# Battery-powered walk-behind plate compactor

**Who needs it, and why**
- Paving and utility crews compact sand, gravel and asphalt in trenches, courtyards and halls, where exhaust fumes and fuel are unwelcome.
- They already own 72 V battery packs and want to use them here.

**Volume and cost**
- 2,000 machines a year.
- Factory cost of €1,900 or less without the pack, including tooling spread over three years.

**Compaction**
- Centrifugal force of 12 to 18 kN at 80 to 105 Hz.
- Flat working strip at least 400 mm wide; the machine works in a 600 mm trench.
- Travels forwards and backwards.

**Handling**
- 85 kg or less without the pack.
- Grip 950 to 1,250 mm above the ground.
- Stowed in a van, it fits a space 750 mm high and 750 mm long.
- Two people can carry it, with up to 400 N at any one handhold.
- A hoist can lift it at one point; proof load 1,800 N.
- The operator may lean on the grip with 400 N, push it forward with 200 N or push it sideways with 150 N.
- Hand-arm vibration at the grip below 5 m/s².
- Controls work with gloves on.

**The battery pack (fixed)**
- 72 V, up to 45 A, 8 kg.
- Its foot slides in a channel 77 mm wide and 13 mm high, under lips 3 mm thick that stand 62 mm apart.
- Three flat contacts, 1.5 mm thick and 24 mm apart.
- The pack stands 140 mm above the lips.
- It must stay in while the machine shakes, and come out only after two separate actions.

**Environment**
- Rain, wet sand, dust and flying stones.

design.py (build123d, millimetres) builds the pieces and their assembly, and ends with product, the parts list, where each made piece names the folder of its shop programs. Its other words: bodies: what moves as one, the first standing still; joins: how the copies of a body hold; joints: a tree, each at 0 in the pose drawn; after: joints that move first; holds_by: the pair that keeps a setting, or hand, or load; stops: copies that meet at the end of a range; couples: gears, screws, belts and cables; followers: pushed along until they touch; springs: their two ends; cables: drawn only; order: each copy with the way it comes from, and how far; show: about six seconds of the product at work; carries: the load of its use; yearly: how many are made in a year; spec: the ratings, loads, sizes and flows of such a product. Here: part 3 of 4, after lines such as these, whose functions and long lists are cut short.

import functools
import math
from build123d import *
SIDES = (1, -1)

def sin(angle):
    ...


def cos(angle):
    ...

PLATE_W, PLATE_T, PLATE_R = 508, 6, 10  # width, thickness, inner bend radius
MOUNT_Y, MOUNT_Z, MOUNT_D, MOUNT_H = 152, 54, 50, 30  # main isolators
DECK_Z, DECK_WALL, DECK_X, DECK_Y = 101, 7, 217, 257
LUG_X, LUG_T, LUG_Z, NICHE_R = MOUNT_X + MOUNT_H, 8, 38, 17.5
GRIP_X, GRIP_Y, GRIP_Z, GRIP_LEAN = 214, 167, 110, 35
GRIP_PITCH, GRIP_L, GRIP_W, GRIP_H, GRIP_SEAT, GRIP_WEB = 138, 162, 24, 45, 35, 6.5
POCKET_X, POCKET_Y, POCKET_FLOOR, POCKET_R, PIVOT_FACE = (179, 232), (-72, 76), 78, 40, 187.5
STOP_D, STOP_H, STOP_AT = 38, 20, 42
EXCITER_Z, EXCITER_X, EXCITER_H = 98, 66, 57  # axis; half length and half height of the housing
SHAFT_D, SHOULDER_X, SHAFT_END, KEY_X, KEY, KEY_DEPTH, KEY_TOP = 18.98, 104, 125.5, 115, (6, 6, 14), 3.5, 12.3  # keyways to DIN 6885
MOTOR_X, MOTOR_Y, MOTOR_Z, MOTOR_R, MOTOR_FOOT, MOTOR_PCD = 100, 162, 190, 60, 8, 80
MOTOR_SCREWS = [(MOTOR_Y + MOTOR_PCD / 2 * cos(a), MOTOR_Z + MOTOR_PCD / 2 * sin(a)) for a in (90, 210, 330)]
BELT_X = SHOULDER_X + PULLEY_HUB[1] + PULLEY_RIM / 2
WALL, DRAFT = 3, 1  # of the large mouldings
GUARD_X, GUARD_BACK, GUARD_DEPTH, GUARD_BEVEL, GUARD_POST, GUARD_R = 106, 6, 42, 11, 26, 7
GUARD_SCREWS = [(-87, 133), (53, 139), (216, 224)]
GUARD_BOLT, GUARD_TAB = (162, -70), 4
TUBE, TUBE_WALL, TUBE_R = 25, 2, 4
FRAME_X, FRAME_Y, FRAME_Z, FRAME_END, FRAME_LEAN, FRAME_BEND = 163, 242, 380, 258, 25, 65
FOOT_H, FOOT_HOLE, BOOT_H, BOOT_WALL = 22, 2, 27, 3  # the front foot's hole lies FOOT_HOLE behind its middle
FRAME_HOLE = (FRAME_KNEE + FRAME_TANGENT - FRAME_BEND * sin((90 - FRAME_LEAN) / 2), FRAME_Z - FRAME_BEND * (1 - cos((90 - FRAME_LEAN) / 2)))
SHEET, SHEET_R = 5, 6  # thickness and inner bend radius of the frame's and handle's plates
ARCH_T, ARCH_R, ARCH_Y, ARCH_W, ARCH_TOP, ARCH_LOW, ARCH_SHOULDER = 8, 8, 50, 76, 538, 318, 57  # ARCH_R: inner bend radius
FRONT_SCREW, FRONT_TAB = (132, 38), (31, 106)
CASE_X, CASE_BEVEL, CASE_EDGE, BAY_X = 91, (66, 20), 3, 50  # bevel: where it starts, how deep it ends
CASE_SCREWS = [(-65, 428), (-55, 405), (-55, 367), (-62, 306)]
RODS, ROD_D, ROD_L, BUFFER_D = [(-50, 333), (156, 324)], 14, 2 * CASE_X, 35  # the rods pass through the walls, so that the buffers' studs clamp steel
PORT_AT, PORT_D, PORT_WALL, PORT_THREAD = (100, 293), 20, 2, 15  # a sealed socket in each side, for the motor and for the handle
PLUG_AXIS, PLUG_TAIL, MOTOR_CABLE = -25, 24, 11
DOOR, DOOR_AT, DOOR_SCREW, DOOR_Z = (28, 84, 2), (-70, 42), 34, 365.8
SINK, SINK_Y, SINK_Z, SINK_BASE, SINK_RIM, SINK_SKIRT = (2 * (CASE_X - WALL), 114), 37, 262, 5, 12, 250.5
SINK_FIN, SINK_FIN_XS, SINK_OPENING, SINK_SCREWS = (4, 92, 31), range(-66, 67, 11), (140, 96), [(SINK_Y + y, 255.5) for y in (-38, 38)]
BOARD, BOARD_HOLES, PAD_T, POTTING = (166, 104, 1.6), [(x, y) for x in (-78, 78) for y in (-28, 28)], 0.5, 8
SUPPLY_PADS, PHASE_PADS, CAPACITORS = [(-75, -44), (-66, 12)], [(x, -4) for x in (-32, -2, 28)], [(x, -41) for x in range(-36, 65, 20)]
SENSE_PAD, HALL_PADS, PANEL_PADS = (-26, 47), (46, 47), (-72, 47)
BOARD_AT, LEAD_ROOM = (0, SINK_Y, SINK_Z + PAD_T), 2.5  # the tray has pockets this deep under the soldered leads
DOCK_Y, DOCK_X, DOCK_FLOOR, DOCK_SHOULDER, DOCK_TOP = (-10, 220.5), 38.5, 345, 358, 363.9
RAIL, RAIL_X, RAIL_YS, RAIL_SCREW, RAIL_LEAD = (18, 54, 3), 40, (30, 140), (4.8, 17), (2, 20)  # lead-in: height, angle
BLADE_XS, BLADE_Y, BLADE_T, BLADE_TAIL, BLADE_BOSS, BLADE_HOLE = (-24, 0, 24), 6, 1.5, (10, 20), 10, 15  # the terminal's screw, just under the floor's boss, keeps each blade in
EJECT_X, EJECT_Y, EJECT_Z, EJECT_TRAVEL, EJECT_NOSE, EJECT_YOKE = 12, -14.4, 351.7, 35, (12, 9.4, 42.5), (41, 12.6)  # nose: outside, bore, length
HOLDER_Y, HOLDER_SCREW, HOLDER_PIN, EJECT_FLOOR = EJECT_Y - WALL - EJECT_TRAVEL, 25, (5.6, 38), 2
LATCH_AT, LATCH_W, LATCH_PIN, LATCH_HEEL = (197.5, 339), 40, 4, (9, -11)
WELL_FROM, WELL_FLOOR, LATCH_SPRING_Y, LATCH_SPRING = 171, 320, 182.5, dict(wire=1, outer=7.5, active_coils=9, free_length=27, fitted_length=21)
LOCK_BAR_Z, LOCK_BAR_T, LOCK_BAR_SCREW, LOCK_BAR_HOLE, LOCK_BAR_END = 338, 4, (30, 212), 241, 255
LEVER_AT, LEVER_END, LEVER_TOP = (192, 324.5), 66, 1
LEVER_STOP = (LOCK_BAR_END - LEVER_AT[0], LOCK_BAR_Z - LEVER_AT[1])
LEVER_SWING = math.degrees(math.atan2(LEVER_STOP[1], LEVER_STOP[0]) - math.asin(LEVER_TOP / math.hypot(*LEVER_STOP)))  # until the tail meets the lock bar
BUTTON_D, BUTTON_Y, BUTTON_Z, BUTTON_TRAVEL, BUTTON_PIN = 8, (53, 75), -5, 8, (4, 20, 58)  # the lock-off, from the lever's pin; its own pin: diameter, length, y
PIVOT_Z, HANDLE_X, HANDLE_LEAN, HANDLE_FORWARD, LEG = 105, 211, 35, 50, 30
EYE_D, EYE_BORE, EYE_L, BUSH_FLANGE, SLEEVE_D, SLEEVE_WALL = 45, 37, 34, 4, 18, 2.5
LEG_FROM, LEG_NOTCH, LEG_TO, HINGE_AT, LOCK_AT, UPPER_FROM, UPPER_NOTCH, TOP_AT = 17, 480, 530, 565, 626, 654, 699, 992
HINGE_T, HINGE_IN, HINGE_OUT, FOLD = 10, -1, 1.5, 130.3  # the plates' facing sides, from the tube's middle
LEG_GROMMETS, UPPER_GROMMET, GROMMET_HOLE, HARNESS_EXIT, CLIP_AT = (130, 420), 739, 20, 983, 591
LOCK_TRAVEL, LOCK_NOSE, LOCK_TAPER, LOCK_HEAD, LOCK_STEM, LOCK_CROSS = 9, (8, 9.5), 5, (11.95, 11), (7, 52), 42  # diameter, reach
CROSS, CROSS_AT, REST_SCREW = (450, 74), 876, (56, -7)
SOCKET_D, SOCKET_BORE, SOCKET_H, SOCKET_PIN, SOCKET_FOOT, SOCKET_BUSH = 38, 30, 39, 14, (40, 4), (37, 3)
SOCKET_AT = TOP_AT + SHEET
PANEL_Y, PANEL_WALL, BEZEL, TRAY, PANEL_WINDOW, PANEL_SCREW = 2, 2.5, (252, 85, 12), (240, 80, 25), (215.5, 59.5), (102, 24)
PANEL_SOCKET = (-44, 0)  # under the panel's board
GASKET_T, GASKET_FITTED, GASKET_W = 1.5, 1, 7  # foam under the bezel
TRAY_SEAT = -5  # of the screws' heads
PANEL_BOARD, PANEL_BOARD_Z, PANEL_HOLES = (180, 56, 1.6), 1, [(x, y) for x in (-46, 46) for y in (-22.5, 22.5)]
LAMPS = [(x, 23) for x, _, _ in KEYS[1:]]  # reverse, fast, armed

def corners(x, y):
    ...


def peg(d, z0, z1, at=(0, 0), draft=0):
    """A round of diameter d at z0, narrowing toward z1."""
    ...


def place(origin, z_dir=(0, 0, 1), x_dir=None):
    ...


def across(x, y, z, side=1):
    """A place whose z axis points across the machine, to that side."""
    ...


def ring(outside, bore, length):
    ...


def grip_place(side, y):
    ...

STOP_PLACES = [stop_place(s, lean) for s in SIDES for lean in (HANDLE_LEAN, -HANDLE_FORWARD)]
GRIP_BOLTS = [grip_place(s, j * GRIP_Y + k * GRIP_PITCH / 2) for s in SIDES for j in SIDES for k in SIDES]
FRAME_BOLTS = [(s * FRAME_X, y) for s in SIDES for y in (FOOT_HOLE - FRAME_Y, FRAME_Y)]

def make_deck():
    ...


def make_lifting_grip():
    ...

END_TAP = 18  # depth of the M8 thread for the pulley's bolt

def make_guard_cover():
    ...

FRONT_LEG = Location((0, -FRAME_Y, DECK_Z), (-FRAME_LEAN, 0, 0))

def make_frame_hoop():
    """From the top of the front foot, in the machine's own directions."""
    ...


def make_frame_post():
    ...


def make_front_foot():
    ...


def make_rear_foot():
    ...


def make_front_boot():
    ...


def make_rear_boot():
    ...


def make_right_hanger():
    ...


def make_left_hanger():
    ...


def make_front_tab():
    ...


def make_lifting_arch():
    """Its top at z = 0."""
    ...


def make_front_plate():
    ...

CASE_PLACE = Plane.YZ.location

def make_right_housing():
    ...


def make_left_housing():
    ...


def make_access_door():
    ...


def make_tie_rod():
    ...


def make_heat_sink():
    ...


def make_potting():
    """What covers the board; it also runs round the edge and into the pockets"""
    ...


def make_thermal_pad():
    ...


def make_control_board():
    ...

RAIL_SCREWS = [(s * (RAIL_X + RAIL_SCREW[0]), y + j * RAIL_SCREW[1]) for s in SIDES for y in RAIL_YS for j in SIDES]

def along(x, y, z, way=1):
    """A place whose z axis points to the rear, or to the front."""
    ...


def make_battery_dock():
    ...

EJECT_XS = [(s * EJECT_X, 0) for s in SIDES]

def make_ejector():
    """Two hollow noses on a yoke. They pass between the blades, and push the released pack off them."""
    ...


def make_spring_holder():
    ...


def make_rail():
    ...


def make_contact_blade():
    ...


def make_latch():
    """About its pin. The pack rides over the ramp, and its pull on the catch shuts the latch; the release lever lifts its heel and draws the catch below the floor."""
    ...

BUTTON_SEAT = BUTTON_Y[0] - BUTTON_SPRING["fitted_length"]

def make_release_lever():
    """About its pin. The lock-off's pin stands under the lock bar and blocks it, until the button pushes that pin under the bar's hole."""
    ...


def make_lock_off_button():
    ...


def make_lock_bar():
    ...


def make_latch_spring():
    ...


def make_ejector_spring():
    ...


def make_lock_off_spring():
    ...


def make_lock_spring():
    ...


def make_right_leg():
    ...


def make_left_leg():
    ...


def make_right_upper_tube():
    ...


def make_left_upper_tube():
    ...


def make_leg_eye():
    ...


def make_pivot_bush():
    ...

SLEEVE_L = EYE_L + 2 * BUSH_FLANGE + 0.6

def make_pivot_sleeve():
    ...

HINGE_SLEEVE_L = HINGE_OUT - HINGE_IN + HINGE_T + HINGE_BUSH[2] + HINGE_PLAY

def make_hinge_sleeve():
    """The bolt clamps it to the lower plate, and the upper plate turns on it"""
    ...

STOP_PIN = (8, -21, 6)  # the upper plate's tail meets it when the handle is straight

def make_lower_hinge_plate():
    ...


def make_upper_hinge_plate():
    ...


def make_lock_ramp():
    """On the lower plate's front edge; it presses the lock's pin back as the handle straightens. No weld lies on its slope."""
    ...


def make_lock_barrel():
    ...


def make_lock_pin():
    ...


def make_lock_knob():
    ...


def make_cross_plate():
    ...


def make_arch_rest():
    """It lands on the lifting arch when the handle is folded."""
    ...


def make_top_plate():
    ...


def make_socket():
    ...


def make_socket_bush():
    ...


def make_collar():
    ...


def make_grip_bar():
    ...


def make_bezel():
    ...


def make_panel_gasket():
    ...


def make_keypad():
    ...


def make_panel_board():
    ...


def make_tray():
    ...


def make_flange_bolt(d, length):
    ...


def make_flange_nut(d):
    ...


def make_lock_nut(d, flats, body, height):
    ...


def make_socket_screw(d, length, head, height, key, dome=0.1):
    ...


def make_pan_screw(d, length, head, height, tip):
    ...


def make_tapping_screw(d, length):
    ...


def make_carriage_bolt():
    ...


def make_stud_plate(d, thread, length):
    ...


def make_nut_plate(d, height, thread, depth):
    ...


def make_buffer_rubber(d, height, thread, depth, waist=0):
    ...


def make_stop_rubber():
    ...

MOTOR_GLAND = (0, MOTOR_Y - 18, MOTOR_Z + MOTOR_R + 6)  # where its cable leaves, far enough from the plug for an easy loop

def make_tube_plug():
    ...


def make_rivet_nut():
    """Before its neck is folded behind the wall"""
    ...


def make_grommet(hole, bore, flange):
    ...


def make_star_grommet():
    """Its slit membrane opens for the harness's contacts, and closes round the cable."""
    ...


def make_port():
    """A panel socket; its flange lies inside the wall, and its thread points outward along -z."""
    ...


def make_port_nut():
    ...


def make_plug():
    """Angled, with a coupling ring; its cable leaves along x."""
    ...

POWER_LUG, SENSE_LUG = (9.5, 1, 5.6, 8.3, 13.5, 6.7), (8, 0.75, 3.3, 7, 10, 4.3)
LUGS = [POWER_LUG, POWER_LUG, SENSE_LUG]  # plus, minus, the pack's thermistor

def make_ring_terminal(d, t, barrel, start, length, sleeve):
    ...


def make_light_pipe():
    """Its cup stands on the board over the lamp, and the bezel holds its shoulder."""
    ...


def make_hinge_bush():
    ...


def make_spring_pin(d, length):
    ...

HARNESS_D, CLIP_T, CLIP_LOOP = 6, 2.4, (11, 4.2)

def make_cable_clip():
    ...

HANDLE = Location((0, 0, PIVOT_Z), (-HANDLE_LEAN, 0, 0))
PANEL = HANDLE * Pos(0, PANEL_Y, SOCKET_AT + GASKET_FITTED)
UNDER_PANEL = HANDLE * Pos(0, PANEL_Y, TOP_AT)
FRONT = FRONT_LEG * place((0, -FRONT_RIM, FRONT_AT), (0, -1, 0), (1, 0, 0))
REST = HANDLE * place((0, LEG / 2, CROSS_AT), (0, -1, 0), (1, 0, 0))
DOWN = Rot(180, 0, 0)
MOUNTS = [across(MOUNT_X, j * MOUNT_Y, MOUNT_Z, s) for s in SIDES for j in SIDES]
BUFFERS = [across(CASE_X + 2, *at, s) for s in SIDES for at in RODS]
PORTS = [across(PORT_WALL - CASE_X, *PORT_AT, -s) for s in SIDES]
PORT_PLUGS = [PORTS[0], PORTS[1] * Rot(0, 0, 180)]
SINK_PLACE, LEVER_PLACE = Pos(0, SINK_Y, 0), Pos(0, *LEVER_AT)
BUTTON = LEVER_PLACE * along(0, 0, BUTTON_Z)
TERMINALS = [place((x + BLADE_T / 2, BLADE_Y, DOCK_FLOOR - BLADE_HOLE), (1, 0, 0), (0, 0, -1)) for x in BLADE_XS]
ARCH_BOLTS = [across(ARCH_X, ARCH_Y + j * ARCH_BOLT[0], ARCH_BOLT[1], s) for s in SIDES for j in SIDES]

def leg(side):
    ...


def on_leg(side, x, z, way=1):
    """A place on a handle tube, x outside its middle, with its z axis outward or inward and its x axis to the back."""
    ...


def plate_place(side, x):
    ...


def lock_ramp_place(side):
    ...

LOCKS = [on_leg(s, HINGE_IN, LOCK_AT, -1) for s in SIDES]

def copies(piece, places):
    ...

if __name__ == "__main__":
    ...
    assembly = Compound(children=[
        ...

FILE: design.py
        across(GUARD_X, 0, 0) * make_guard_cover(),  # Guard cover-1
        *copies(make_tapping_screw(4.8, 19), [across(GUARD_X + GUARD_POST + WALL, *at) for at in GUARD_SCREWS[:-1]]),  # Guard screw
        across(GUARD_X + GUARD_POST + WALL, *GUARD_SCREWS[-1]) * make_tapping_screw(4.8, 32),  # Long guard screw-1
        Pos(*GUARD_BOLT, DECK_Z + GUARD_TAB) * make_flange_bolt(8, 16),  # Guard bolt-1
        Location() * make_deck(),  # Deck-1
        *copies(make_stud_plate(MOUNT_D, 10, 28), MOUNTS),  # Isolator stud plate
        *copies(make_buffer_rubber(MOUNT_D, MOUNT_H, 10, 9, 6), MOUNTS),  # Isolator rubber
        *copies(make_nut_plate(MOUNT_D, MOUNT_H, 10, 9), MOUNTS),  # Isolator nut plate
        *copies(ring(30, 10.5, 2.5), [p * DOWN for p in MOUNTS]),  # Isolator washer
        *copies(make_flange_nut(10), [p * Pos(0, 0, -2.5 - PLATE_T) * DOWN for p in MOUNTS]),  # Isolator nut

        *copies(make_flange_bolt(10, 16), [p * Pos(0, 0, MOUNT_H + LUG_T) for p in MOUNTS]),  # Isolator bolt
        *copies(make_lifting_grip(), [grip_place(s, j * GRIP_Y) for s in SIDES for j in SIDES]),  # Lifting grip
        *copies(make_socket_screw(8, 50, 13, 8, 6), [p * Pos(0, 0, GRIP_SEAT) for p in GRIP_BOLTS]),  # Grip screw
        *copies(make_stud_plate(STOP_D, 8, 12), STOP_PLACES),  # Handle stop plate
        *copies(make_stop_rubber(), STOP_PLACES),  # Handle stop rubber
        *copies(make_frame_hoop(), [Pos(s * FRAME_X, 0, 0) for s in SIDES]),  # Frame hoop
        *copies(make_frame_post(), [Pos(s * FRAME_X, FRAME_Y, DECK_Z + FOOT_H) for s in SIDES]),  # Frame post
        *copies(make_front_foot(), [Pos(s * FRAME_X, 0, 0) * FRONT_LEG for s in SIDES]),  # Front foot
        *copies(make_rear_foot(), [Pos(s * FRAME_X, FRAME_Y, DECK_Z) for s in SIDES]),  # Rear foot
        *copies(make_front_boot(), [Pos(s * FRAME_X, 0, 0) * FRONT_LEG for s in SIDES]),  # Front boot
        *copies(make_rear_boot(), [Pos(s * FRAME_X, FRAME_Y, DECK_Z) for s in SIDES]),  # Rear boot
        *copies(make_tube_plug(), [place((s * FRAME_X, FRAME_END, FRAME_Z), (0, 1, 0), (1, 0, 0)) for s in SIDES]),  # Tube plug
        *copies(make_rivet_nut(), [across(FRAME_X + TUBE / 2, *FRAME_HOLE, s) for s in SIDES]),  # Rivet nut
        *copies(make_flange_bolt(10, 20), [Pos(*at, DECK_Z - DECK_WALL) * DOWN for at in FRAME_BOLTS]),  # Frame bolt
        Location() * make_right_hanger(),  # Right hanger-1
        Location() * make_left_hanger(),  # Left hanger-1
        *copies(make_front_tab(), [FRONT * Location((s * (FRAME_X - TUBE / 2), 0, -SHEET), (0, 0, 90 + 90 * s)) for s in SIDES]),  # Front tab
        FRONT * make_front_plate(),  # Front plate-1

        *copies(make_tapping_screw(5.5, 16), [FRONT * Pos(*at, -SHEET) * DOWN for at in corners(*FRONT_SCREW)]),  # Front screw
        Pos(0, ARCH_Y, ARCH_TOP) * make_lifting_arch(),  # Lifting arch-1
        *copies(make_carriage_bolt(), ARCH_BOLTS),  # Arch bolt
        *copies(make_lock_nut(8, 13, 6.8, 9.2), [p * Pos(0, 0, -SHEET - ARCH_T) * DOWN for p in ARCH_BOLTS]),  # Arch nut
        CASE_PLACE * make_right_housing(),  # Right housing-1
        CASE_PLACE * make_left_housing(),  # Left housing-1
        *copies(make_tapping_screw(4.8, 19), [across(WALL, *at) for at in CASE_SCREWS]),  # Housing screw
        PORTS[0] * make_port(),  # Motor socket-1
        PORTS[1] * make_port(),  # Harness socket-1
        *copies(make_port_nut(), PORTS),  # Socket nut
        PORT_PLUGS[0] * make_plug(),  # Motor plug-1
        PORT_PLUGS[1] * make_plug(),  # Harness plug-1
        Pos(*DOOR_AT, DOOR_Z) * make_access_door(),  # Access door-1
        *copies(make_tapping_screw(2.9, 9.5), [Pos(DOOR_AT[0], DOOR_AT[1] + j * DOOR_SCREW, DOOR_Z + DOOR[2]) for j in SIDES]),  # Door screw
        *copies(make_tie_rod(), [across(0, *at) for at in RODS]),  # Tie rod
        *copies(ring(24, 8.4, 2), [p * DOWN for p in BUFFERS]),  # Buffer washer

        *copies(make_stud_plate(BUFFER_D, 8, 20), BUFFERS),  # Buffer stud plate
        *copies(make_buffer_rubber(BUFFER_D, BUFFER_D, 8, 12), BUFFERS),  # Buffer rubber
        *copies(make_nut_plate(BUFFER_D, BUFFER_D, 8, 12), BUFFERS),  # Buffer nut plate
        *copies(make_flange_bolt(8, 16), [p * Pos(0, 0, BUFFER_D + SHEET) for p in BUFFERS]),  # Buffer bolt
        SINK_PLACE * make_heat_sink(),  # Heat sink-1
        *copies(make_socket_screw(5, 12, 9.5, 2.75, 3, 0.85), [across(CASE_X, *at, s) for s in SIDES for at in SINK_SCREWS]),  # Heat sink screw
        Pos(0, SINK_Y, SINK_Z) * make_thermal_pad(),  # Thermal pad-1
        Pos(BOARD_AT) * make_control_board(),  # Control board-1
        *copies(make_pan_screw(3, 8, 5.6, 2.4, 0.36), [Pos(BOARD_AT) * Pos(*at, BOARD[2]) for at in BOARD_HOLES]),  # Board screw
        SINK_PLACE * make_potting(),  # Potting-1
        Location() * make_battery_dock(),  # Battery dock-1
        *copies(make_rail(), [Location((s * RAIL_X, y, DOCK_SHOULDER), (0, 0, 90 - 90 * s)) for s in SIDES for y in RAIL_YS]),  # Rail
        *copies(make_tapping_screw(2.9, 9.5), [Pos(*at, DOCK_SHOULDER + RAIL[2]) for at in RAIL_SCREWS]),  # Rail screw
        *copies(make_contact_blade(), [across(x - BLADE_T / 2, BLADE_Y, DOCK_FLOOR) for x in BLADE_XS]),  # Contact blade
        *copies(make_ring_terminal(*POWER_LUG), TERMINALS[:2]),  # Power terminal
        TERMINALS[2] * make_ring_terminal(*SENSE_LUG),  # Sense terminal-1
        *copies(make_pan_screw(4, 10, 8, 3.1, 0.48), [p * Pos(0, 0, -BLADE_T) * DOWN for p in TERMINALS]),  # Terminal screw
        *copies(ring(9, 4.3, 0.8), [p * Pos(0, 0, lug[1]) for p, lug in zip(TERMINALS, LUGS)]),  # Terminal washer
        *copies(make_lock_nut(4, 7, 3.2, 5), [p * Pos(0, 0, lug[1] + 0.8) for p, lug in zip(TERMINALS, LUGS)]),  # Terminal nut
        along(0, EJECT_Y, EJECT_Z) * make_ejector(),  # Ejector-1
        *copies(make_ejector_spring(), [along(x, HOLDER_Y, EJECT_Z) for x, _ in EJECT_XS]),  # Ejector spring
        along(0, HOLDER_Y, EJECT_Z) * make_spring_holder(),  # Spring holder-1
        *copies(make_tapping_screw(2.9, 9.5), [along(s * HOLDER_SCREW, HOLDER_Y - WALL, EJECT_Z, -1) for s in SIDES]),  # Holder screw
        LEVER_PLACE * make_release_lever(),  # Release lever-1
        BUTTON * make_lock_off_button(),  # Lock off button-1
        BUTTON * Pos(0, 0, BUTTON_SEAT) * make_lock_off_spring(),  # Lock off spring-1
        LEVER_PLACE * Location((0, BUTTON_PIN[2], LEVER_STOP[1] - 0.5 - BUTTON_PIN[1])) * make_spring_pin(*BUTTON_PIN[:2]),  # Lock off pin-1
        Pos(0, *LATCH_AT) * make_latch(),  # Latch-1
        *copies(peg(LATCH_PIN, 0, 50) + peg(LATCH_PIN + 0.08, 45, 50), [across(-25, *at) for at in (LATCH_AT, LEVER_AT)]),  # Latch pin
        Pos(0, LATCH_SPRING_Y, WELL_FLOOR) * make_latch_spring(),  # Latch spring-1
        Pos(0, 0, LOCK_BAR_Z) * make_lock_bar(),  # Lock bar-1
        *copies(make_tapping_screw(2.9, 13), [Pos(s * LOCK_BAR_SCREW[0], LOCK_BAR_SCREW[1], LOCK_BAR_Z + LOCK_BAR_T) for s in SIDES]),  # Lock bar screw
        leg(1) * make_right_leg(),  # Right leg-1
        leg(-1) * make_left_leg(),  # Left leg-1
        *copies(make_leg_eye(), [on_leg(s, -EYE_L / 2, 0) for s in SIDES]),  # Leg eye
        *copies(make_pivot_bush(), [on_leg(s, -way * EYE_L / 2, 0, way) for s in SIDES for way in SIDES]),  # Pivot bush
        *copies(make_pivot_sleeve(), [across(PIVOT_FACE + 2.5, 0, PIVOT_Z, s) for s in SIDES]),  # Pivot sleeve
        *copies(ring(24, 13, 2.5), [across(PIVOT_FACE + x, 0, PIVOT_Z, s) for s in SIDES for x in (0, 2.5 + SLEEVE_L)]),  # Pivot washer
        *copies(make_socket_screw(12, 70, 18, 12, 10), [across(PIVOT_FACE + 5 + SLEEVE_L, 0, PIVOT_Z, s) for s in SIDES]),  # Pivot screw
        *copies(make_lower_hinge_plate(), [plate_place(s, HINGE_OUT) for s in SIDES]),  # Lower hinge plate
        *copies(make_lock_ramp(), [lock_ramp_place(s) for s in SIDES]),  # Lock ramp
        *copies(make_upper_hinge_plate(), [plate_place(s, HINGE_IN - HINGE_T) for s in SIDES]),  # Upper hinge plate
        *copies(peg(STOP_PIN[2], 0, 20), [on_leg(s, HINGE_OUT + HINGE_T - 20, HINGE_AT + STOP_PIN[1]) * Pos(STOP_PIN[0], 0) for s in SIDES]),  # Stop pin
        *copies(make_hinge_bush(), [on_leg(s, HINGE_IN - HINGE_T, HINGE_AT, -1) for s in SIDES]),  # Hinge bush
        *copies(ring(30, 18.5, HINGE_OUT - HINGE_IN), [on_leg(s, HINGE_IN, HINGE_AT) for s in SIDES]),  # Thrust washer
        *copies(make_hinge_sleeve(), [on_leg(s, HINGE_OUT, HINGE_AT, -1) for s in SIDES]),  # Hinge sleeve
        *copies(make_flange_bolt(12, 40), [on_leg(s, HINGE_OUT - HINGE_SLEEVE_L, HINGE_AT, -1) for s in SIDES]),  # Hinge bolt
        *copies(make_flange_nut(12), [on_leg(s, HINGE_OUT + HINGE_T, HINGE_AT) for s in SIDES]),  # Hinge nut
        *copies(make_lock_barrel(), LOCKS),  # Lock barrel
        *copies(make_lock_pin(), LOCKS),  # Lock pin
        *copies(make_lock_spring(), [p * Pos(0, 0, LOCK_HEAD[1]) for p in LOCKS]),  # Lock spring
        *copies(make_lock_knob(), LOCKS),  # Lock knob
        *copies(make_spring_pin(3, 26), [p * across(-13, 0, LOCK_CROSS) for p in LOCKS]),  # Knob pin
        leg(1) * make_right_upper_tube(),  # Right upper tube-1
        leg(-1) * make_left_upper_tube(),  # Left upper tube-1
        *copies(make_star_grommet(), [on_leg(-1, -LEG / 2, z, -1) for z in (*LEG_GROMMETS, UPPER_GROMMET)]),  # Handle grommet
        on_leg(-1, -LEG / 2, HARNESS_EXIT, -1) * make_grommet(12, 8, 16),  # Exit grommet-1
        on_leg(-1, HINGE_IN - HINGE_T, CLIP_AT, -1) * make_cable_clip(),  # Cable clip-1
        on_leg(-1, HINGE_IN - HINGE_T - CLIP_T, CLIP_AT, -1) * ring(9, 4.3, 0.8),  # Clip washer-1
        on_leg(-1, HINGE_IN - HINGE_T - CLIP_T - 0.8, CLIP_AT, -1) * make_pan_screw(4, 10, 8, 3.1, 0.48),  # Clip screw-1
        REST * Pos(0, 0, -SHEET) * make_cross_plate(),  # Cross plate-1
        REST * make_arch_rest(),  # Arch rest-1
        *copies(ring(10, 5.3, 1), [REST * Pos(s * REST_SCREW[0], REST_SCREW[1], 4) for s in SIDES]),  # Rest washer
        *copies(make_pan_screw(5, 10, 9.5, 3.7, 0.6), [REST * Pos(s * REST_SCREW[0], REST_SCREW[1], 5) for s in SIDES]),  # Rest screw
        HANDLE * Pos(0, 0, TOP_AT) * make_top_plate(),  # Top plate-1
        *copies(make_socket(), [leg(s) * Pos(0, 0, SOCKET_AT) for s in SIDES]),  # Socket
        *copies(make_socket_bush(), [leg(s) * Pos(0, 0, SOCKET_AT + SOCKET_H) for s in SIDES]),  # Socket bush
        *copies(make_collar(), [leg(s) * Pos(0, 0, SOCKET_AT + SOCKET_H + SOCKET_BUSH[1]) for s in SIDES]),  # Collar
        HANDLE * make_grip_bar(),  # Grip bar-1
        *copies(make_spring_pin(8, 40), [on_leg(s, -20, SOCKET_AT + SOCKET_PIN) for s in SIDES]),  # Socket pin
        PANEL * Pos(0, 0, -GASKET_FITTED) * make_panel_gasket(),  # Panel gasket-1
        PANEL * make_bezel(),  # Bezel-1
        *copies(make_light_pipe(), [PANEL * Pos(*at, PANEL_BOARD_Z) for at in LAMPS]),  # Light pipe
        PANEL * make_keypad(),  # Keypad-1
        PANEL * Pos(0, 0, PANEL_BOARD_Z - PANEL_BOARD[2]) * make_panel_board(),  # Panel board-1
        *copies(make_tapping_screw(2.9, 9.5), [PANEL * Pos(*at, PANEL_BOARD_Z - PANEL_BOARD[2]) * DOWN for at in PANEL_HOLES]),  # Panel board screw
        UNDER_PANEL * make_tray(),  # Tray-1
        *copies(make_tapping_screw(4.8, 19), [UNDER_PANEL * Pos(*at, TRAY_SEAT) * DOWN for at in corners(*PANEL_SCREW)]),  # Tray screw
    ])


# The product

def named(piece, *numbers):
    return [f"{piece}-{k}" for k in numbers]


def each(piece, count):
    return named(piece, *range(1, count + 1))


def thread(male, d, z0, z1, at=(0, 0), pitch=None):
    return {"male": male, "d": d, "pitch": pitch or {6: 1, 8: 1.25, 10: 1.5, 12: 1.75}[d], "from": [*at, z0], "to": [*at, z1]}


def unit(name, material, finish, *threads, **more):
    return {"bought": name, "material": material, "finish": finish, **({"threads": list(threads)} if threads else {}), **more}


def steel(name, *threads, **more):
    return unit(name, "zinc steel", "zinc steel", *threads, **more)


def rubber(name):
    return unit(name, "rubber", "black rubber", flexible=True)


def flange_bolt(d, length):
    return steel(f"hex flange bolt M{d} x {length}, class 8.8, zinc plated, DIN 6921, locking patch DIN 267-27", thread(True, d, -0.3 * d, -length))


def flange_nut(d):
    return steel(f"serrated flange nut M{d}, class 8, zinc plated, DIN 6923", thread(False, d, 0, d))


def step(what, way=(0, 0, 1), travel=60):
    return {"put": what if isinstance(what, list) else [what], "from": list(way), "travel": travel}


def group(name, first, *steps):
    return {"group": name, "steps": [{"put": [first]}, *steps]}


def spot(location, point=(0, 0, 0)):
    return list((location * Pos(point)).position)


def heading(location, way=(0, 0, 1)):
    return list(Vector(spot(location, way)) - location.position)


BLACK, RED, DARK = "black paint", "#c0281e plastic", "#2a2a2c plastic"
MADE = {
    ("structural steel S355", BLACK): ["Ground plate", "Gusset", "Rib", "Cross bar", "Lifting arch", "Lower hinge plate", "Upper hinge plate", "Lock barrel", "Lock ramp"],
    ("mild steel S235", BLACK): ["Frame hoop", "Frame post", "Front foot", "Rear foot", "Right hanger", "Left hanger", "Front tab", "Right leg", "Left leg", "Leg eye",
                                 "Right upper tube", "Left upper tube", "Cross plate", "Top plate", "Socket", "Collar", "Grip bar"],
    ("mild steel S235", "zinc steel"): ["Tie rod", "Rail", "Lock bar", "Lock off button"],
    ("structural steel S355", "zinc steel"): ["Hinge sleeve"],
    ("alloy steel 42CrMo4", "zinc steel"): ["Pivot sleeve"],
    ("free-cutting steel 11SMnPb30", "zinc steel"): ["Exciter pulley", "Motor pulley"],
    ("steel C45", "bright steel"): ["Eccentric shaft"],
    ("steel C45", "zinc steel"): ["Lock pin"],
    # Both A356 castings are heat treated to T6
    ("aluminium A356", "dark grey paint"): ["Deck"],
    ("aluminium A356", "aluminium"): ["Exciter housing"],
    ("ductile iron", "grey paint"): ["Drive cover", "End cover"],
    ("aluminium A380", BLACK): ["Lifting grip"],
    ("aluminium A380", "aluminium"): ["Heat sink"],
    ("aluminium 6063-T6", "aluminium"): ["Latch", "Release lever"],
    ("PA6-GF30", RED): ["Right housing", "Left housing", "Access door", "Front plate", "Lock knob"],
    ("PA6-GF30", DARK): ["Guard cover", "Guard back", "Rock guard", "Battery dock", "Arch rest", "Tray", "Ejector", "Spring holder"],
    ("ASA", DARK): ["Bezel"],  # unfilled, so that its rim lies flat on the gasket
    ("rubber NR", "black rubber"): ["Front boot", "Rear boot", "Pivot bush", "Socket bush"],
    ("silicone", "grey rubber"): ["Keypad", "Thermal pad"],  # the pad is ceramic-filled silicone on glass cloth
    ("foam", "black rubber"): ["Panel gasket"],  # closed-cell EPDM
    ("brass C260", "tin"): ["Contact blade"],
    ("stainless steel 304", "stainless steel"): ["Latch spring", "Lock spring", "Ejector spring", "Lock off spring"],
    ("FR4", "green"): ["Control board", "Panel board"],
}
MOTOR = "brushless motor 72 V 2.5 kW 4000 rpm, with Hall sensors, fan and slotted foot"
MOUNT = "rubber buffer mount 50 x 30 M10, stud 28 mm and tapped hole"
BUFFER = "rubber buffer mount 35 x 35 M8, stud 20 mm and tapped hole"
STOP = "rubber stop buffer 38 x 20 M8, stud 12 mm, 70 Shore A"
ROLLER = "cylindrical roller bearing NJ 206, 30 x 62 x 16, clearance C4"
MOTOR_POLES, HARNESS_POLES = "3 poles 45 A and 5 signal poles", "10 signal poles"
PORT_THREADS = thread(True, PORT_D, 0, -PORT_THREAD, pitch=1.5), thread(False, PORT_D, 8 - PORT_THREAD, -PORT_THREAD, pitch=1.5)
WIDE_WASHER = steel("large or penny washer ISO7093 M8, 24 x 2, zinc steel")
BOUGHT = {
    "Motor": unit(MOTOR, "aluminium", "dark grey paint", *[{**thread(False, 6, 0, 0), "from": [MOTOR_X, *at], "to": [MOTOR_X - 12, *at]} for at in MOTOR_SCREWS], grams=10500),
    "Motor shaft": unit(MOTOR, "steel C45", "bright steel", thread(False, 8, SHAFT_END, SHAFT_END - END_TAP)),
    # Tensioned, the belt draws the deck toward the exciter on its isolators; it is drawn with them at rest
    "V-belt": rubber("raw-edge cogged V-belt AX24, 13 x 8, inside length 610"),  # drawn without its cogs, with its flanks as they lie in the grooves
    "Bearing outer ring": unit(ROLLER, "bearing steel 100Cr6", "bright steel"),
    "Bearing inner ring": unit(ROLLER, "bearing steel 100Cr6", "bright steel"),
    "Shaft seal": unit("rotary shaft seal 25 x 40 x 7, type A, FKM", "rubber FKM", "black rubber"),
    "Cover O-ring": {"bought": "ORING 95x2.5", "material": "rubber NBR"},
    "Oil plug": steel("screw plug DIN908 M12x1.5, steel, hexagon socket 6", thread(True, 12, -2.25, -12, pitch=1.5)),
    "Plug seal": unit("copper washer 12 x 16 x 1.5, DIN 7603 A", "copper", "copper"),

    "Key": unit("parallel key DIN6885 A 6 x 6 x 14, steel C45", "steel C45", "bright steel"),
    "Isolator stud plate": steel(MOUNT, thread(True, 10, 0, -28)),
    "Isolator rubber": rubber(MOUNT),
    "Isolator nut plate": steel(MOUNT, thread(False, 10, MOUNT_H, MOUNT_H - 9)),
    "Buffer stud plate": steel(BUFFER, thread(True, 8, 0, -20)),
    "Buffer rubber": rubber(BUFFER),
    "Buffer nut plate": steel(BUFFER, thread(False, 8, BUFFER_D, BUFFER_D - 12)),
    "Handle stop plate": steel(STOP, thread(True, 8, 0, -12)),
    "Handle stop rubber": rubber(STOP),
    "Isolator washer": steel("large or penny washer ISO7093 M10, 30 x 2.5, zinc steel"),
    "Pulley washer": WIDE_WASHER,
    "Buffer washer": WIDE_WASHER,
    "Isolator nut": flange_nut(10),
    "Hinge nut": flange_nut(12),
    **{name: flange_bolt(8, 16) for name in ("Rock guard bolt", "Pulley bolt", "Guard bolt", "Buffer bolt")},
    "Motor bolt": flange_bolt(8, 25),
    "Isolator bolt": flange_bolt(10, 16),
    "Frame bolt": flange_bolt(10, 20),
    "Cover bolt": flange_bolt(10, 25),
    "Hinge bolt": flange_bolt(12, 40),
    "Arch bolt": steel("carriage bolt M8 x 25, DIN 603, class 4.6, zinc plated", thread(True, 8, -25, -6.25)),
    "Rivet nut": steel("blind rivet nut M6, flat head, sheet 0.5-3, steel", thread(False, 6, -7.5, -14)),
    "Tube plug": unit("push-in end plug for square tube 25 x 25 x 2", "polyethylene", "black plastic"),
    **{f"{name} socket": unit(f"panel socket M20 x 1.5, {poles}, IP67, with flying leads", "PA6", "black plastic", PORT_THREADS[0]) for name, poles in (("Motor", MOTOR_POLES), ("Harness", HARNESS_POLES))},
    **{f"{name} plug": unit(f"angled cable plug with a coupling ring M20 x 1.5, {poles}, IP67", "PA6", "black plastic", PORT_THREADS[1]) for name, poles in (("Motor", MOTOR_POLES), ("Harness", HARNESS_POLES))},
    "Socket nut": unit("lock nut M20 x 1.5, 4 high, nickel-plated brass", "brass", "nickel", thread(False, PORT_D, -PORT_WALL, -PORT_WALL - 4, pitch=1.5)),
    "Potting": unit("two-part polyurethane potting resin, 150 ml", "polyurethane", "black rubber"),
    "Rock guard spacer": steel("spacer sleeve 8.4 x 12 x 4, zinc steel"),
    "Lock off pin": unit("roll pin 4 x 20, DIN 1481", "spring steel", "oiled spring steel"),
    "Power terminal": unit("insulated ring lug M4 for 6 mm2, 48 A", "copper, tinned", "tin"),  # lug and sleeve are drawn as one
    "Sense terminal": unit("insulated ring lug M4 for 0.5 mm2", "copper, tinned", "tin"),
    "Light pipe": unit("light pipe 3 x 11 with a cup foot", "PC", "clear"),
    "Exit grommet": rubber("rubber grommet for a 12 mm hole, 12 x 8, 2 mm panel"),
    "Handle grommet": rubber("rubber grommet with a star-slit membrane, for a 20 mm hole, 20 x 18, 2 mm panel"),
    "Hinge bush": unit("flanged plain bush 18 x 20 x 9, flange 26, plastic", "filled pa6 with solid lubricant", "dark grey plastic"),
    "Thrust washer": unit("PTFE thrust washer 18.5 x 30 x 2.5", "PTFE", "white plastic"),
    "Knob pin": unit("roll pin 3 x 26, DIN 1481", "spring steel", "oiled spring steel"),
    "Socket pin": unit("roll pin 8 x 40, DIN 1481", "spring steel", "oiled spring steel"),

    "Latch pin": unit("knurled hinge pin 4 x 50, straight knurl at one end", "stainless steel 303", "stainless steel"),  # the knurl is 4.25 across, and drawn at 4.08
    "Stop pin": unit("hardened dowel pin 6 m6 x 20, steel, ISO 8734", "hardened steel, 60 HRC", "ground steel"),
    "Cable clip": unit("nylon P-clip 6 mm, 10 wide, M4, black", "PA6", "black plastic"),
    # The machine screws of this list that have no lock nut, and the buffers' studs, are set with threadlocker
    **{name: {"bought": size} for size, names in {
        "ISO4017 M16x140": ["Exciter bolt"], "ISO7089 M16": ["Exciter washer"], "ISO4762 M12x70": ["Pivot screw"], "ISO7089 M12": ["Pivot washer"], "ISO4762 M8x50": ["Grip screw"],
        "ISO7040 M8": ["Arch nut"], "ISO7380 M6x14": ["Guard back screw"], "ISO7380 M5x12": ["Heat sink screw"], "ISO7045 M5x10": ["Rest screw"], "ISO7045 M3x8": ["Board screw"],
        "ISO7045 M4x10": ["Clip screw", "Terminal screw"], "ISO10511 M4": ["Terminal nut"],
        "TAPPING 5.5x16": ["Front screw"], "TAPPING 4.8x19": ["Guard screw", "Housing screw", "Tray screw"], "TAPPING 4.8x32": ["Long guard screw"], "TAPPING 2.9x13": ["Lock bar screw"],
        "TAPPING 2.9x9.5": ["Door screw", "Rail screw", "Holder screw", "Panel board screw"], "ISO7089 M4": ["Clip washer", "Terminal washer"], "ISO7089 M5": ["Rest washer"]}.items() for name in names},
}

X, LEFT, UP, UNDER, FORE, AFT = (1, 0, 0), (-1, 0, 0), (0, 0, 1), (0, 0, -1), (0, -1, 0), (0, 1, 0)
ALONG, BACK = heading(HANDLE), heading(HANDLE, (0, 1, 0))
BELOW, AHEAD = heading(HANDLE, UNDER), heading(HANDLE, (0, -1, 0))
HANDS = [(1, "Right", X, LEFT), (2, "Left", LEFT, X)]  # copy, side, outward, inward


def frame_steps(k, hand, out, inward):
    return group(f"{hand} frame", f"Frame hoop-{k}", step(f"Front foot-{k}", heading(FRONT_LEG, UNDER)), step(f"Frame post-{k}", UNDER), step(f"Rear foot-{k}", UNDER),
                 step(f"{hand} hanger-1", UNDER), step(f"Front tab-{k}", inward), step(f"Front boot-{k}", heading(FRONT_LEG, UNDER)), step(f"Rear boot-{k}", UNDER), step(f"Tube plug-{k}", AFT),
                 step(f"Rivet nut-{k}", out, 20))


def leg_steps(k, hand, out, inward):
    grommets = [step(named("Handle grommet", 1, 2), inward)] if hand == "Left" else []
    return group(f"{hand} leg", f"{hand} leg-1", step(f"Leg eye-{k}", BELOW), step(f"Lower hinge plate-{k}", out), step(f"Lock ramp-{k}", AHEAD), step(f"Stop pin-{k}", out), step(f"Pivot bush-{2 * k - 1}", inward),
                 step(f"Pivot bush-{2 * k}", out), step(f"Pivot sleeve-{k}", out), *grommets)


def hinge_steps(k, hand, out, inward):
    return [step(f"Lock spring-{k}", out), step(f"Lock pin-{k}", out), step(f"Lock knob-{k}", inward), step(f"Knob pin-{k}", AHEAD),
            step(f"Hinge bush-{k}", inward), step(f"Hinge sleeve-{k}", inward), step(f"Thrust washer-{k}", out), step(f"@{hand} leg", out), step(f"Hinge bolt-{k}", inward), step(f"Hinge nut-{k}", out)]


def mount_steps(kind, washer, k, out):
    return [step(f"{washer}-{k}", out), step([f"{kind} {part}-{k}" for part in ("stud plate", "rubber", "nut plate")], out, 32)]


def pulley_steps(k, pulley):
    return [step(f"Key-{k}", UP, 10), step(pulley, X), step(f"Pulley washer-{k}", X), step(f"Pulley bolt-{k}", X)]


def blade_steps(k, terminal):
    return [step(f"Contact blade-{k}"), step(terminal, UNDER, 20), step(f"Terminal screw-{k}", LEFT, 12), step(f"Terminal washer-{k}", X, 8), step(f"Terminal nut-{k}", X, 8)]


FOUR = [(1, X), (2, X), (3, LEFT), (4, LEFT)]
ORDER = [
    group("drive end", "Drive cover-1", step("Shaft seal-1", LEFT), step("Bearing outer ring-1", LEFT), step("Cover O-ring-1", LEFT)),
    group("free end", "End cover-1", step("Bearing outer ring-2", X), step("Cover O-ring-2", X)),
    # NJ bearings come apart: each ring is pressed home by itself, and the inner rings slide into the rollers as the exciter is closed
    group("shaft", "Eccentric shaft-1", step("Bearing inner ring-1", X, 80), step("Bearing inner ring-2", LEFT)),
    group("exciter", "Exciter housing-1", step("@free end", LEFT), step(named("Cover bolt", 5, 6, 7, 8), LEFT), step("@shaft", X, 160), step("@drive end", X, 90),
          step(named("Cover bolt", 1, 2, 3, 4), X), step("Plug seal-2", FORE), step("Oil plug-2", FORE), step("Plug seal-1"), step("Oil plug-1"), *pulley_steps(1, "Exciter pulley-1")),
    group("base", "Ground plate-1", step(each("Rib", 2)), step(each("Cross bar", 2), UP, 90), step(each("Gusset", 4)), step("Rock guard-1"), step(each("Rock guard spacer", 2)), step(each("Rock guard bolt", 2)),
          step("@exciter", UP, 120),
          step(each("Exciter washer", 4)), step(each("Exciter bolt", 4), UP, 160), *[s for k, out in FOUR for s in mount_steps("Isolator", "Isolator washer", k, out)],
          step(named("Isolator nut", 1, 2), LEFT, 30), step(named("Isolator nut", 3, 4), X, 30)),
    {"group": "motor", "steps": [{"put": ["Motor-1", "Motor shaft-1"]}, step("Guard back-1", X), step(each("Guard back screw", 3), X), *pulley_steps(2, "Motor pulley-1")]},
    *[frame_steps(*hand) for hand in HANDS],
    group("board", "Heat sink-1", step("Thermal pad-1"), step("Control board-1"), step(each("Board screw", 4)), {"put": ["Potting-1"], "in_place": "poured"}),  # with all leads soldered on
    group("lever", "Release lever-1", step("Lock off spring-1", AFT), step("Lock off button-1", AFT), step("Lock off pin-1")),
    group("dock", "Battery dock-1", *blade_steps(3, "Sense terminal-1"), *blade_steps(2, "Power terminal-2"), *blade_steps(1, "Power terminal-1"),
          step(each("Rail", 4)), step(each("Rail screw", 8)), step("Ejector-1", FORE), step(each("Ejector spring", 2), FORE, 90), step("Spring holder-1", FORE), step(each("Holder screw", 2), FORE),
          step("@lever"), step("Latch pin-2", X, 90), step("Latch spring-1"), step("Latch-1"), step("Latch pin-1", X, 90),
          step("Lock bar-1"), step(each("Lock bar screw", 2))),
    group("right half", "Right housing-1", step("Motor socket-1", LEFT), step("Socket nut-1", X)),
    group("electronics", "Left housing-1", step("Harness socket-1", X), step("Socket nut-2", LEFT), step(each("Tie rod", 2), X, 120), step("@board", X, 120), step(named("Heat sink screw", 3, 4), LEFT), step("@dock", X, 160),
          step("@right half", X, 120), step(each("Housing screw", 4), X, 120), step(named("Heat sink screw", 1, 2), X), step("Access door-1"), step(each("Door screw", 2)),
          *[s for k, out in FOUR for s in mount_steps("Buffer", "Buffer washer", k, out)]),
    group("chassis", "Deck-1", step("@motor", UP, 120), step(each("Motor bolt", 3), UP, 30), step("@Right frame"), step("@Left frame"), step(each("Frame bolt", 4), UNDER),
          step("Front plate-1", heading(FRONT)), step(each("Front screw", 4), heading(FRONT, UNDER), 30), step("@electronics", UP, 180), step(named("Buffer bolt", 1, 2), X), step(named("Buffer bolt", 3, 4), LEFT),
          step("Lifting arch-1", UP, 160), *[s for k, out in FOUR for s in (step(f"Arch bolt-{k}", out), step(f"Arch nut-{k}", [-v for v in out], 18))]),
    *[leg_steps(*hand) for hand in HANDS],
    group("grip", "Grip bar-1", step(each("Collar", 2), BELOW, 70), step(each("Socket bush", 2), BELOW, 70)),
    group("panel", "Bezel-1", step(each("Light pipe", 3), BELOW), step("Keypad-1", BELOW), step("Panel board-1", BELOW), step(each("Panel board screw", 4), BELOW)),
    group("handle", "Top plate-1", step(["Right upper tube-1", "Left upper tube-1"], BELOW), step(each("Upper hinge plate", 2), BELOW), step("Lock barrel-1", LEFT), step("Lock barrel-2", X),
          step("Cross plate-1", BACK), step(each("Socket", 2), ALONG),
          step("@grip", ALONG), step("Socket pin-1", X), step("Socket pin-2", LEFT), step(["Handle grommet-3", "Exit grommet-1"], X), step("Panel gasket-1", ALONG), step("@panel", ALONG),
          step("Tray-1", BELOW, 30), step(each("Tray screw", 4), BELOW),
          step("Arch rest-1", AHEAD), step(each("Rest washer", 2), AHEAD), step(each("Rest screw", 2), AHEAD), step("Cable clip-1", X), step("Clip washer-1", X), step("Clip screw-1", X), *[s for hand in HANDS for s in hinge_steps(*hand)]),
    {"put": ["@base"]},
    step("@chassis", UP, 200),
    step(named("Isolator bolt", 1, 2), X), step(named("Isolator bolt", 3, 4), LEFT),
    {"put": ["V-belt-1"], "in_place": "wound"},  # down beside the exciter's pulley and wound onto the motor's, with the motor slid forward; it is then drawn back and its bolts are tightened
    step("Motor plug-1", X, 20),
    {"put": ["Guard cover-1"], "path": [[0, 0, 31], [28, 0, 0], [0, 0, 4], [120, 0, 0]]},  # over the stop block, and down beside it
    step([*each("Guard screw", 2), "Long guard screw-1"], X, 50), step("Guard bolt-1"),
    *[step([f"Handle stop plate-{k}", f"Handle stop rubber-{k}"], heading(p), 20) for k, p in enumerate(STOP_PLACES, 1)],
    *[s for k in range(1, 5) for s in (step(f"Lifting grip-{k}", heading(GRIP_BOLTS[2 * k - 1])), step(named("Grip screw", 2 * k - 1, 2 * k), heading(GRIP_BOLTS[2 * k - 1])))],
    step("Pivot washer-1", X), step("Pivot washer-3", LEFT), step("@handle", ALONG, 150), step("Pivot washer-2", X), step("Pivot washer-4", LEFT), step("Pivot screw-1", X, 90), step("Pivot screw-2", LEFT, 90),
    step("Harness plug-1", LEFT, 20),
]

WELDS = ([(p, "Ground plate-1") for p in each("Gusset", 4) + each("Rib", 2) + each("Cross bar", 2)]  # MAG fillet welds throughout
         + [(bar, rib) for bar in each("Cross bar", 2) for rib in each("Rib", 2)]
         + [pair for k, hand, *_ in HANDS for pair in (
             *[(p, f"Frame hoop-{k}") for p in (f"Front foot-{k}", f"Frame post-{k}", f"{hand} hanger-1", f"Front tab-{k}")], (f"Rear foot-{k}", f"Frame post-{k}"),
             (f"Leg eye-{k}", f"{hand} leg-1"), (f"Lower hinge plate-{k}", f"{hand} leg-1"), (f"Lock ramp-{k}", f"Lower hinge plate-{k}"), *[(p, f"{hand} upper tube-1") for p in (f"Upper hinge plate-{k}", "Cross plate-1", "Top plate-1")],
             (f"Lock barrel-{k}", f"Upper hinge plate-{k}"), (f"Socket-{k}", "Top plate-1"), (f"Collar-{k}", "Grip bar-1"))])
PRESSES = ([("Bearing outer ring-1", "Drive cover-1"), ("Bearing outer ring-2", "End cover-1"), ("Shaft seal-1", "Drive cover-1"), ("Lock off pin-1", "Lock off button-1"), ("Keypad-1", "Bezel-1")]
           + [pair for k in (1, 2) for pair in ((f"Latch pin-{k}", "Battery dock-1"), (f"Socket bush-{k}", "Grip bar-1"))]
           + [(f"{a}-{k}", f"{b}-{k}") for k in (1, 2) for a, b in (("Front boot", "Front foot"), ("Rear boot", "Rear foot"), ("Tube plug", "Frame hoop"),
              ("Hinge bush", "Upper hinge plate"), ("Stop pin", "Lower hinge plate"), ("Knob pin", "Lock pin"), ("Socket bush", "Socket"), ("Socket pin", "Socket"))]
           + [(p, "Eccentric shaft-1") for p in each("Bearing inner ring", 2)] + [(f"Pivot bush-{k}", f"Leg eye-{(k + 1) // 2}") for k in (1, 2, 3, 4)])


def pairs(*pieces):
    return [copy for piece in pieces for copy in each(piece, 2)]


def cable(d, finish, *through):
    return {"d": d, "finish": finish, "through": [list(p) for p in through]}


def on_handle(body, x, y, z, way):
    return (body, spot(HANDLE, (x, y, z)), way)


def on_board(at, way):
    return ("frame", [at[0], BOARD_AT[1] + at[1], BOARD_AT[2] + BOARD[2]], way)


INNER = LEG / 2 - HANDLE_X  # the left tubes' inner face
HARNESS_R = 21  # its bends keep over three diameters
PORT_BACK = spot(PORTS[1], (0, 0, 18))
MOTOR_LOOP = [([84, 173, 279], (-1, 0.4, -0.5)), ([34, 159, 259], (-1, -1.1, -0.2))]  # places and ways of the motor's cable, whose bends keep over three diameters


def harness_pass(body, z, way):
    """The harness slants through a star grommet and winds round to the tube's back: out of the tube (1), or into it (-1)."""
    run = [(-HANDLE_X - 2, 0, -36, (0, 0)), (INNER - 1, 0, 0, (1.1, 0.2)), (INNER + 6, 12, 32, (-0.15, 0.4)), (INNER - 10, 21, 75, (0, 0))]
    return [on_handle(body, x, y, z + way * dz, heading(HANDLE, (way * dx, way * dy, 1))) for x, y, dz, (dx, dy) in run[::way]]


CABLES = [
    # The pack, which has its own protection, closes the circuit at the blades
    *[cable(d, finish, ("frame", spot(p, (lug[3] + lug[4], 0, lug[2] / 2)), UNDER), on_board(at, UNDER))
      for p, lug, at, d, finish in zip(TERMINALS, LUGS, (*SUPPLY_PADS, SENSE_PAD), (5, 5, 2), ("red rubber", "black rubber", "white rubber"))],
    # The sockets' leads, long enough to be fitted with the housing open: three phases and the Hall sensors, and the panel's ten cores
    *[cable(4, finish, on_board(at, UP), ("frame", spot(PORTS[0], (dx, dy, 18)), X))
      for at, (dx, dy), finish in zip([*PHASE_PADS, HALL_PADS], corners(3, 3), ("blue rubber", "white rubber", "yellow rubber", "black rubber"))],
    cable(HARNESS_D, "black rubber", on_board(PANEL_PADS, UP),  # it rises beside its socket, and loops over into the socket's back
          *[("frame", [PORT_BACK[0] + HARNESS_R * (1 - cos(a)), PORT_BACK[1] + y, PORT_BACK[2] + HARNESS_R * (1 + sin(a))], (sin(a), 0, cos(a))) for a, y in ((0, -16), (90, -12), (180, -4), (270, 0))],
          ("frame", PORT_BACK, LEFT)),
    # The motor's own cable lies in a loop, which follows its slide
    cable(MOTOR_CABLE, "black rubber", ("frame", spot(PORT_PLUGS[0], (PLUG_TAIL, 0, PLUG_AXIS)), AFT), *[("frame", *p) for p in MOTOR_LOOP], ("frame", list(MOTOR_GLAND), LEFT)),
    # The harness hangs in a loop, which pays out as the handle swings and, through the leg, as it folds; its upper contacts go into their housing after it is threaded
    cable(HARNESS_D, "black rubber", ("frame", spot(PORT_PLUGS[1], (PLUG_TAIL, 0, PLUG_AXIS)), FORE),
          ("frame", [-125, 20, 275], (0, -1, -0.5)), on_handle("legs", INNER + 50, -95, LEG_GROMMETS[0] - 50, UNDER),
          on_handle("legs", INNER + 8, 0, LEG_GROMMETS[0], LEFT), on_handle("legs", -HANDLE_X, 0, LEG_GROMMETS[0] + 25, ALONG), *harness_pass("legs", LEG_GROMMETS[1], 1),
          on_handle("legs", INNER + 3, 27, HINGE_AT - 25, ALONG), on_handle("upper", HINGE_T - HINGE_IN - HANDLE_X + CLIP_LOOP[1], CLIP_LOOP[0], CLIP_AT, ALONG),
          on_handle("upper", INNER + 1, 21, LOCK_AT, ALONG), *harness_pass("upper", UPPER_GROMMET, -1),
          on_handle("upper", INNER - TUBE_WALL - HARNESS_R, 0, HARNESS_EXIT - HARNESS_R, ALONG), on_handle("upper", INNER - TUBE_WALL, 0, HARNESS_EXIT, X), on_handle("upper", -110, 0, HARNESS_EXIT, X),
          ("upper", spot(PANEL, (PANEL_SOCKET[0] - HARNESS_R, PANEL_SOCKET[1], PANEL_BOARD_Z - PANEL_BOARD[2] - HARNESS_R)), X),
          ("upper", spot(PANEL, (*PANEL_SOCKET, PANEL_BOARD_Z - PANEL_BOARD[2])), ALONG)),
]

PULLED = {"right lock": LOCK_TRAVEL, "left lock": LOCK_TRAVEL}

product = {
    "name": "Battery-powered plate compactor",
    "yearly": 2000,
    "pieces": {**{name: {"folder": name.lower().replace(" ", "_"), "material": material, "finish": finish} for (material, finish), names in MADE.items() for name in names}, **BOUGHT},
    "bodies": {
        # Plate, deck and electronics move a few mm against each other on their rubber mounts, as the grip bar does in its bushes,
        # and the motor's slide is a setting that its bolts clamp; all are taken as rigid
        "frame": ["Ground plate-1"],
        "rotor": ["Motor shaft-1", "Motor pulley-1", "Key-2", "Pulley washer-2", "Pulley bolt-2"],
        "eccentric": ["Eccentric shaft-1", "Exciter pulley-1", "Key-1", "Pulley washer-1", "Pulley bolt-1", *pairs("Bearing inner ring")],
        "ejector": ["Ejector-1"],
        "latch": ["Latch-1"],
        "lever": ["Release lever-1", "Lock off spring-1"],
        "button": ["Lock off button-1", "Lock off pin-1"],
        "legs": ["Right leg-1", "Left leg-1", *each("Pivot bush", 4), *pairs("Leg eye", "Lower hinge plate", "Lock ramp", "Stop pin", "Thrust washer", "Hinge sleeve", "Hinge bolt", "Hinge nut", "Handle grommet")],
        "upper": [*pairs("Upper hinge plate", "Hinge bush", "Lock barrel", "Lock spring", "Rest washer", "Rest screw", "Socket", "Socket bush", "Collar", "Socket pin"), *each("Panel board screw", 4), *each("Tray screw", 4), *each("Light pipe", 3), "Handle grommet-3",
                  *[f"{p}-1" for p in ("Right upper tube", "Left upper tube", "Exit grommet", "Cable clip", "Clip washer", "Clip screw", "Cross plate", "Arch rest", "Top plate", "Grip bar", "Panel gasket", "Bezel", "Keypad", "Panel board", "Tray")]],
        **{f"{hand.lower()} knob": [f"Lock pin-{k}", f"Lock knob-{k}", f"Knob pin-{k}"] for k, hand, *_ in HANDS},
    },
    "joins": [[*pair, "weld"] for pair in WELDS] + [[*pair, "press"] for pair in PRESSES] + [["Potting-1", p, "glue"] for p in ("Heat sink-1", "Control board-1")]
             + [[f"Rivet nut-{k}", f"Frame hoop-{k}", "crimp"] for k in (1, 2)],
    "joints": [
        {"name": "motor", "type": "hinge", "on": "frame", "moves": "rotor", "at": [BELT_X, MOTOR_Y, MOTOR_Z], "axis": X},
        {"name": "exciter", "type": "hinge", "on": "frame", "moves": "eccentric", "at": [0, 0, EXCITER_Z], "axis": X},
        {"name": "eject", "type": "slide", "on": "frame", "moves": "ejector", "at": [0, EJECT_Y, EJECT_Z], "axis": FORE, "range": [0, EJECT_TRAVEL]},
        {"name": "catch", "type": "hinge", "on": "frame", "moves": "latch", "at": [0, *LATCH_AT], "axis": X, "range": [0, 20]},
        {"name": "release", "type": "hinge", "on": "frame", "moves": "lever", "at": [0, *LEVER_AT], "axis": X, "range": [0, LEVER_SWING], "after": {"lock off": BUTTON_TRAVEL}, "holds_by": "hand"},
        {"name": "lock off", "type": "slide", "on": "lever", "moves": "button", "at": spot(BUTTON, (0, 0, LEVER_END)), "axis": FORE, "range": [0, BUTTON_TRAVEL]},
        {"name": "swing", "type": "hinge", "on": "frame", "moves": "legs", "at": [0, 0, PIVOT_Z], "axis": X, "range": [0, HANDLE_LEAN + HANDLE_FORWARD], "holds_by": "hand"},
        {"name": "fold", "type": "hinge", "on": "legs", "moves": "upper", "at": spot(HANDLE, (0, 0, HINGE_AT)), "axis": X, "range": [0, FOLD],
         "after": PULLED, "holds_by": ["Lock pin-1", "Lower hinge plate-1"]},
        # The pins are shown pulled for the whole fold; in use they are let go once it has begun, and the ramps press them back on the way up
        *[{"name": f"{hand.lower()} lock", "type": "slide", "on": "upper", "moves": f"{hand.lower()} knob", "at": spot(LOCKS[k - 1]), "axis": inward,
           "range": [0, LOCK_TRAVEL]} for k, hand, _, inward in HANDS],
    ],

    "stops": [
        {"joint": "eject", "at": 0, "between": ["Ejector-1", "Battery dock-1"]},
        {"joint": "eject", "at": EJECT_TRAVEL, "between": ["Ejector-1", "Spring holder-1"]},
        *[{"joint": "lock off", "at": at, "between": ["Lock off pin-1", "Release lever-1"]} for at in (0, BUTTON_TRAVEL)],
        {"joint": "release", "at": 0, "between": ["Release lever-1", "Battery dock-1"]},
        {"joint": "release", "at": LEVER_SWING, "between": ["Release lever-1", "Lock bar-1"]},
        {"joint": "swing", "at": 0, "between": ["Right leg-1", "Handle stop rubber-1"]},
        {"joint": "swing", "at": HANDLE_LEAN + HANDLE_FORWARD, "between": ["Right leg-1", "Handle stop rubber-2"]},
        {"joint": "fold", "at": 0, "between": ["Upper hinge plate-1", "Stop pin-1"]},
        {"joint": "fold", "at": FOLD, "between": ["Arch rest-1", "Lifting arch-1"]},
        *[{"joint": f"{hand.lower()} lock", "at": at, "between": [f"Lock pin-{k}", f"{piece}-{k}"]} for k, hand, *_ in HANDS for at, piece in ((0, "Lower hinge plate"), (LOCK_TRAVEL, "Lock barrel"))],
    ],
    "couples": [{"follows": "exciter", "drive": "motor", "between": ["Exciter pulley-1", "Motor pulley-1"], "belt": "V-belt-1"}],
    "followers": [{"joint": "catch", "between": ["Latch-1", "Release lever-1"], "toward": -1}],
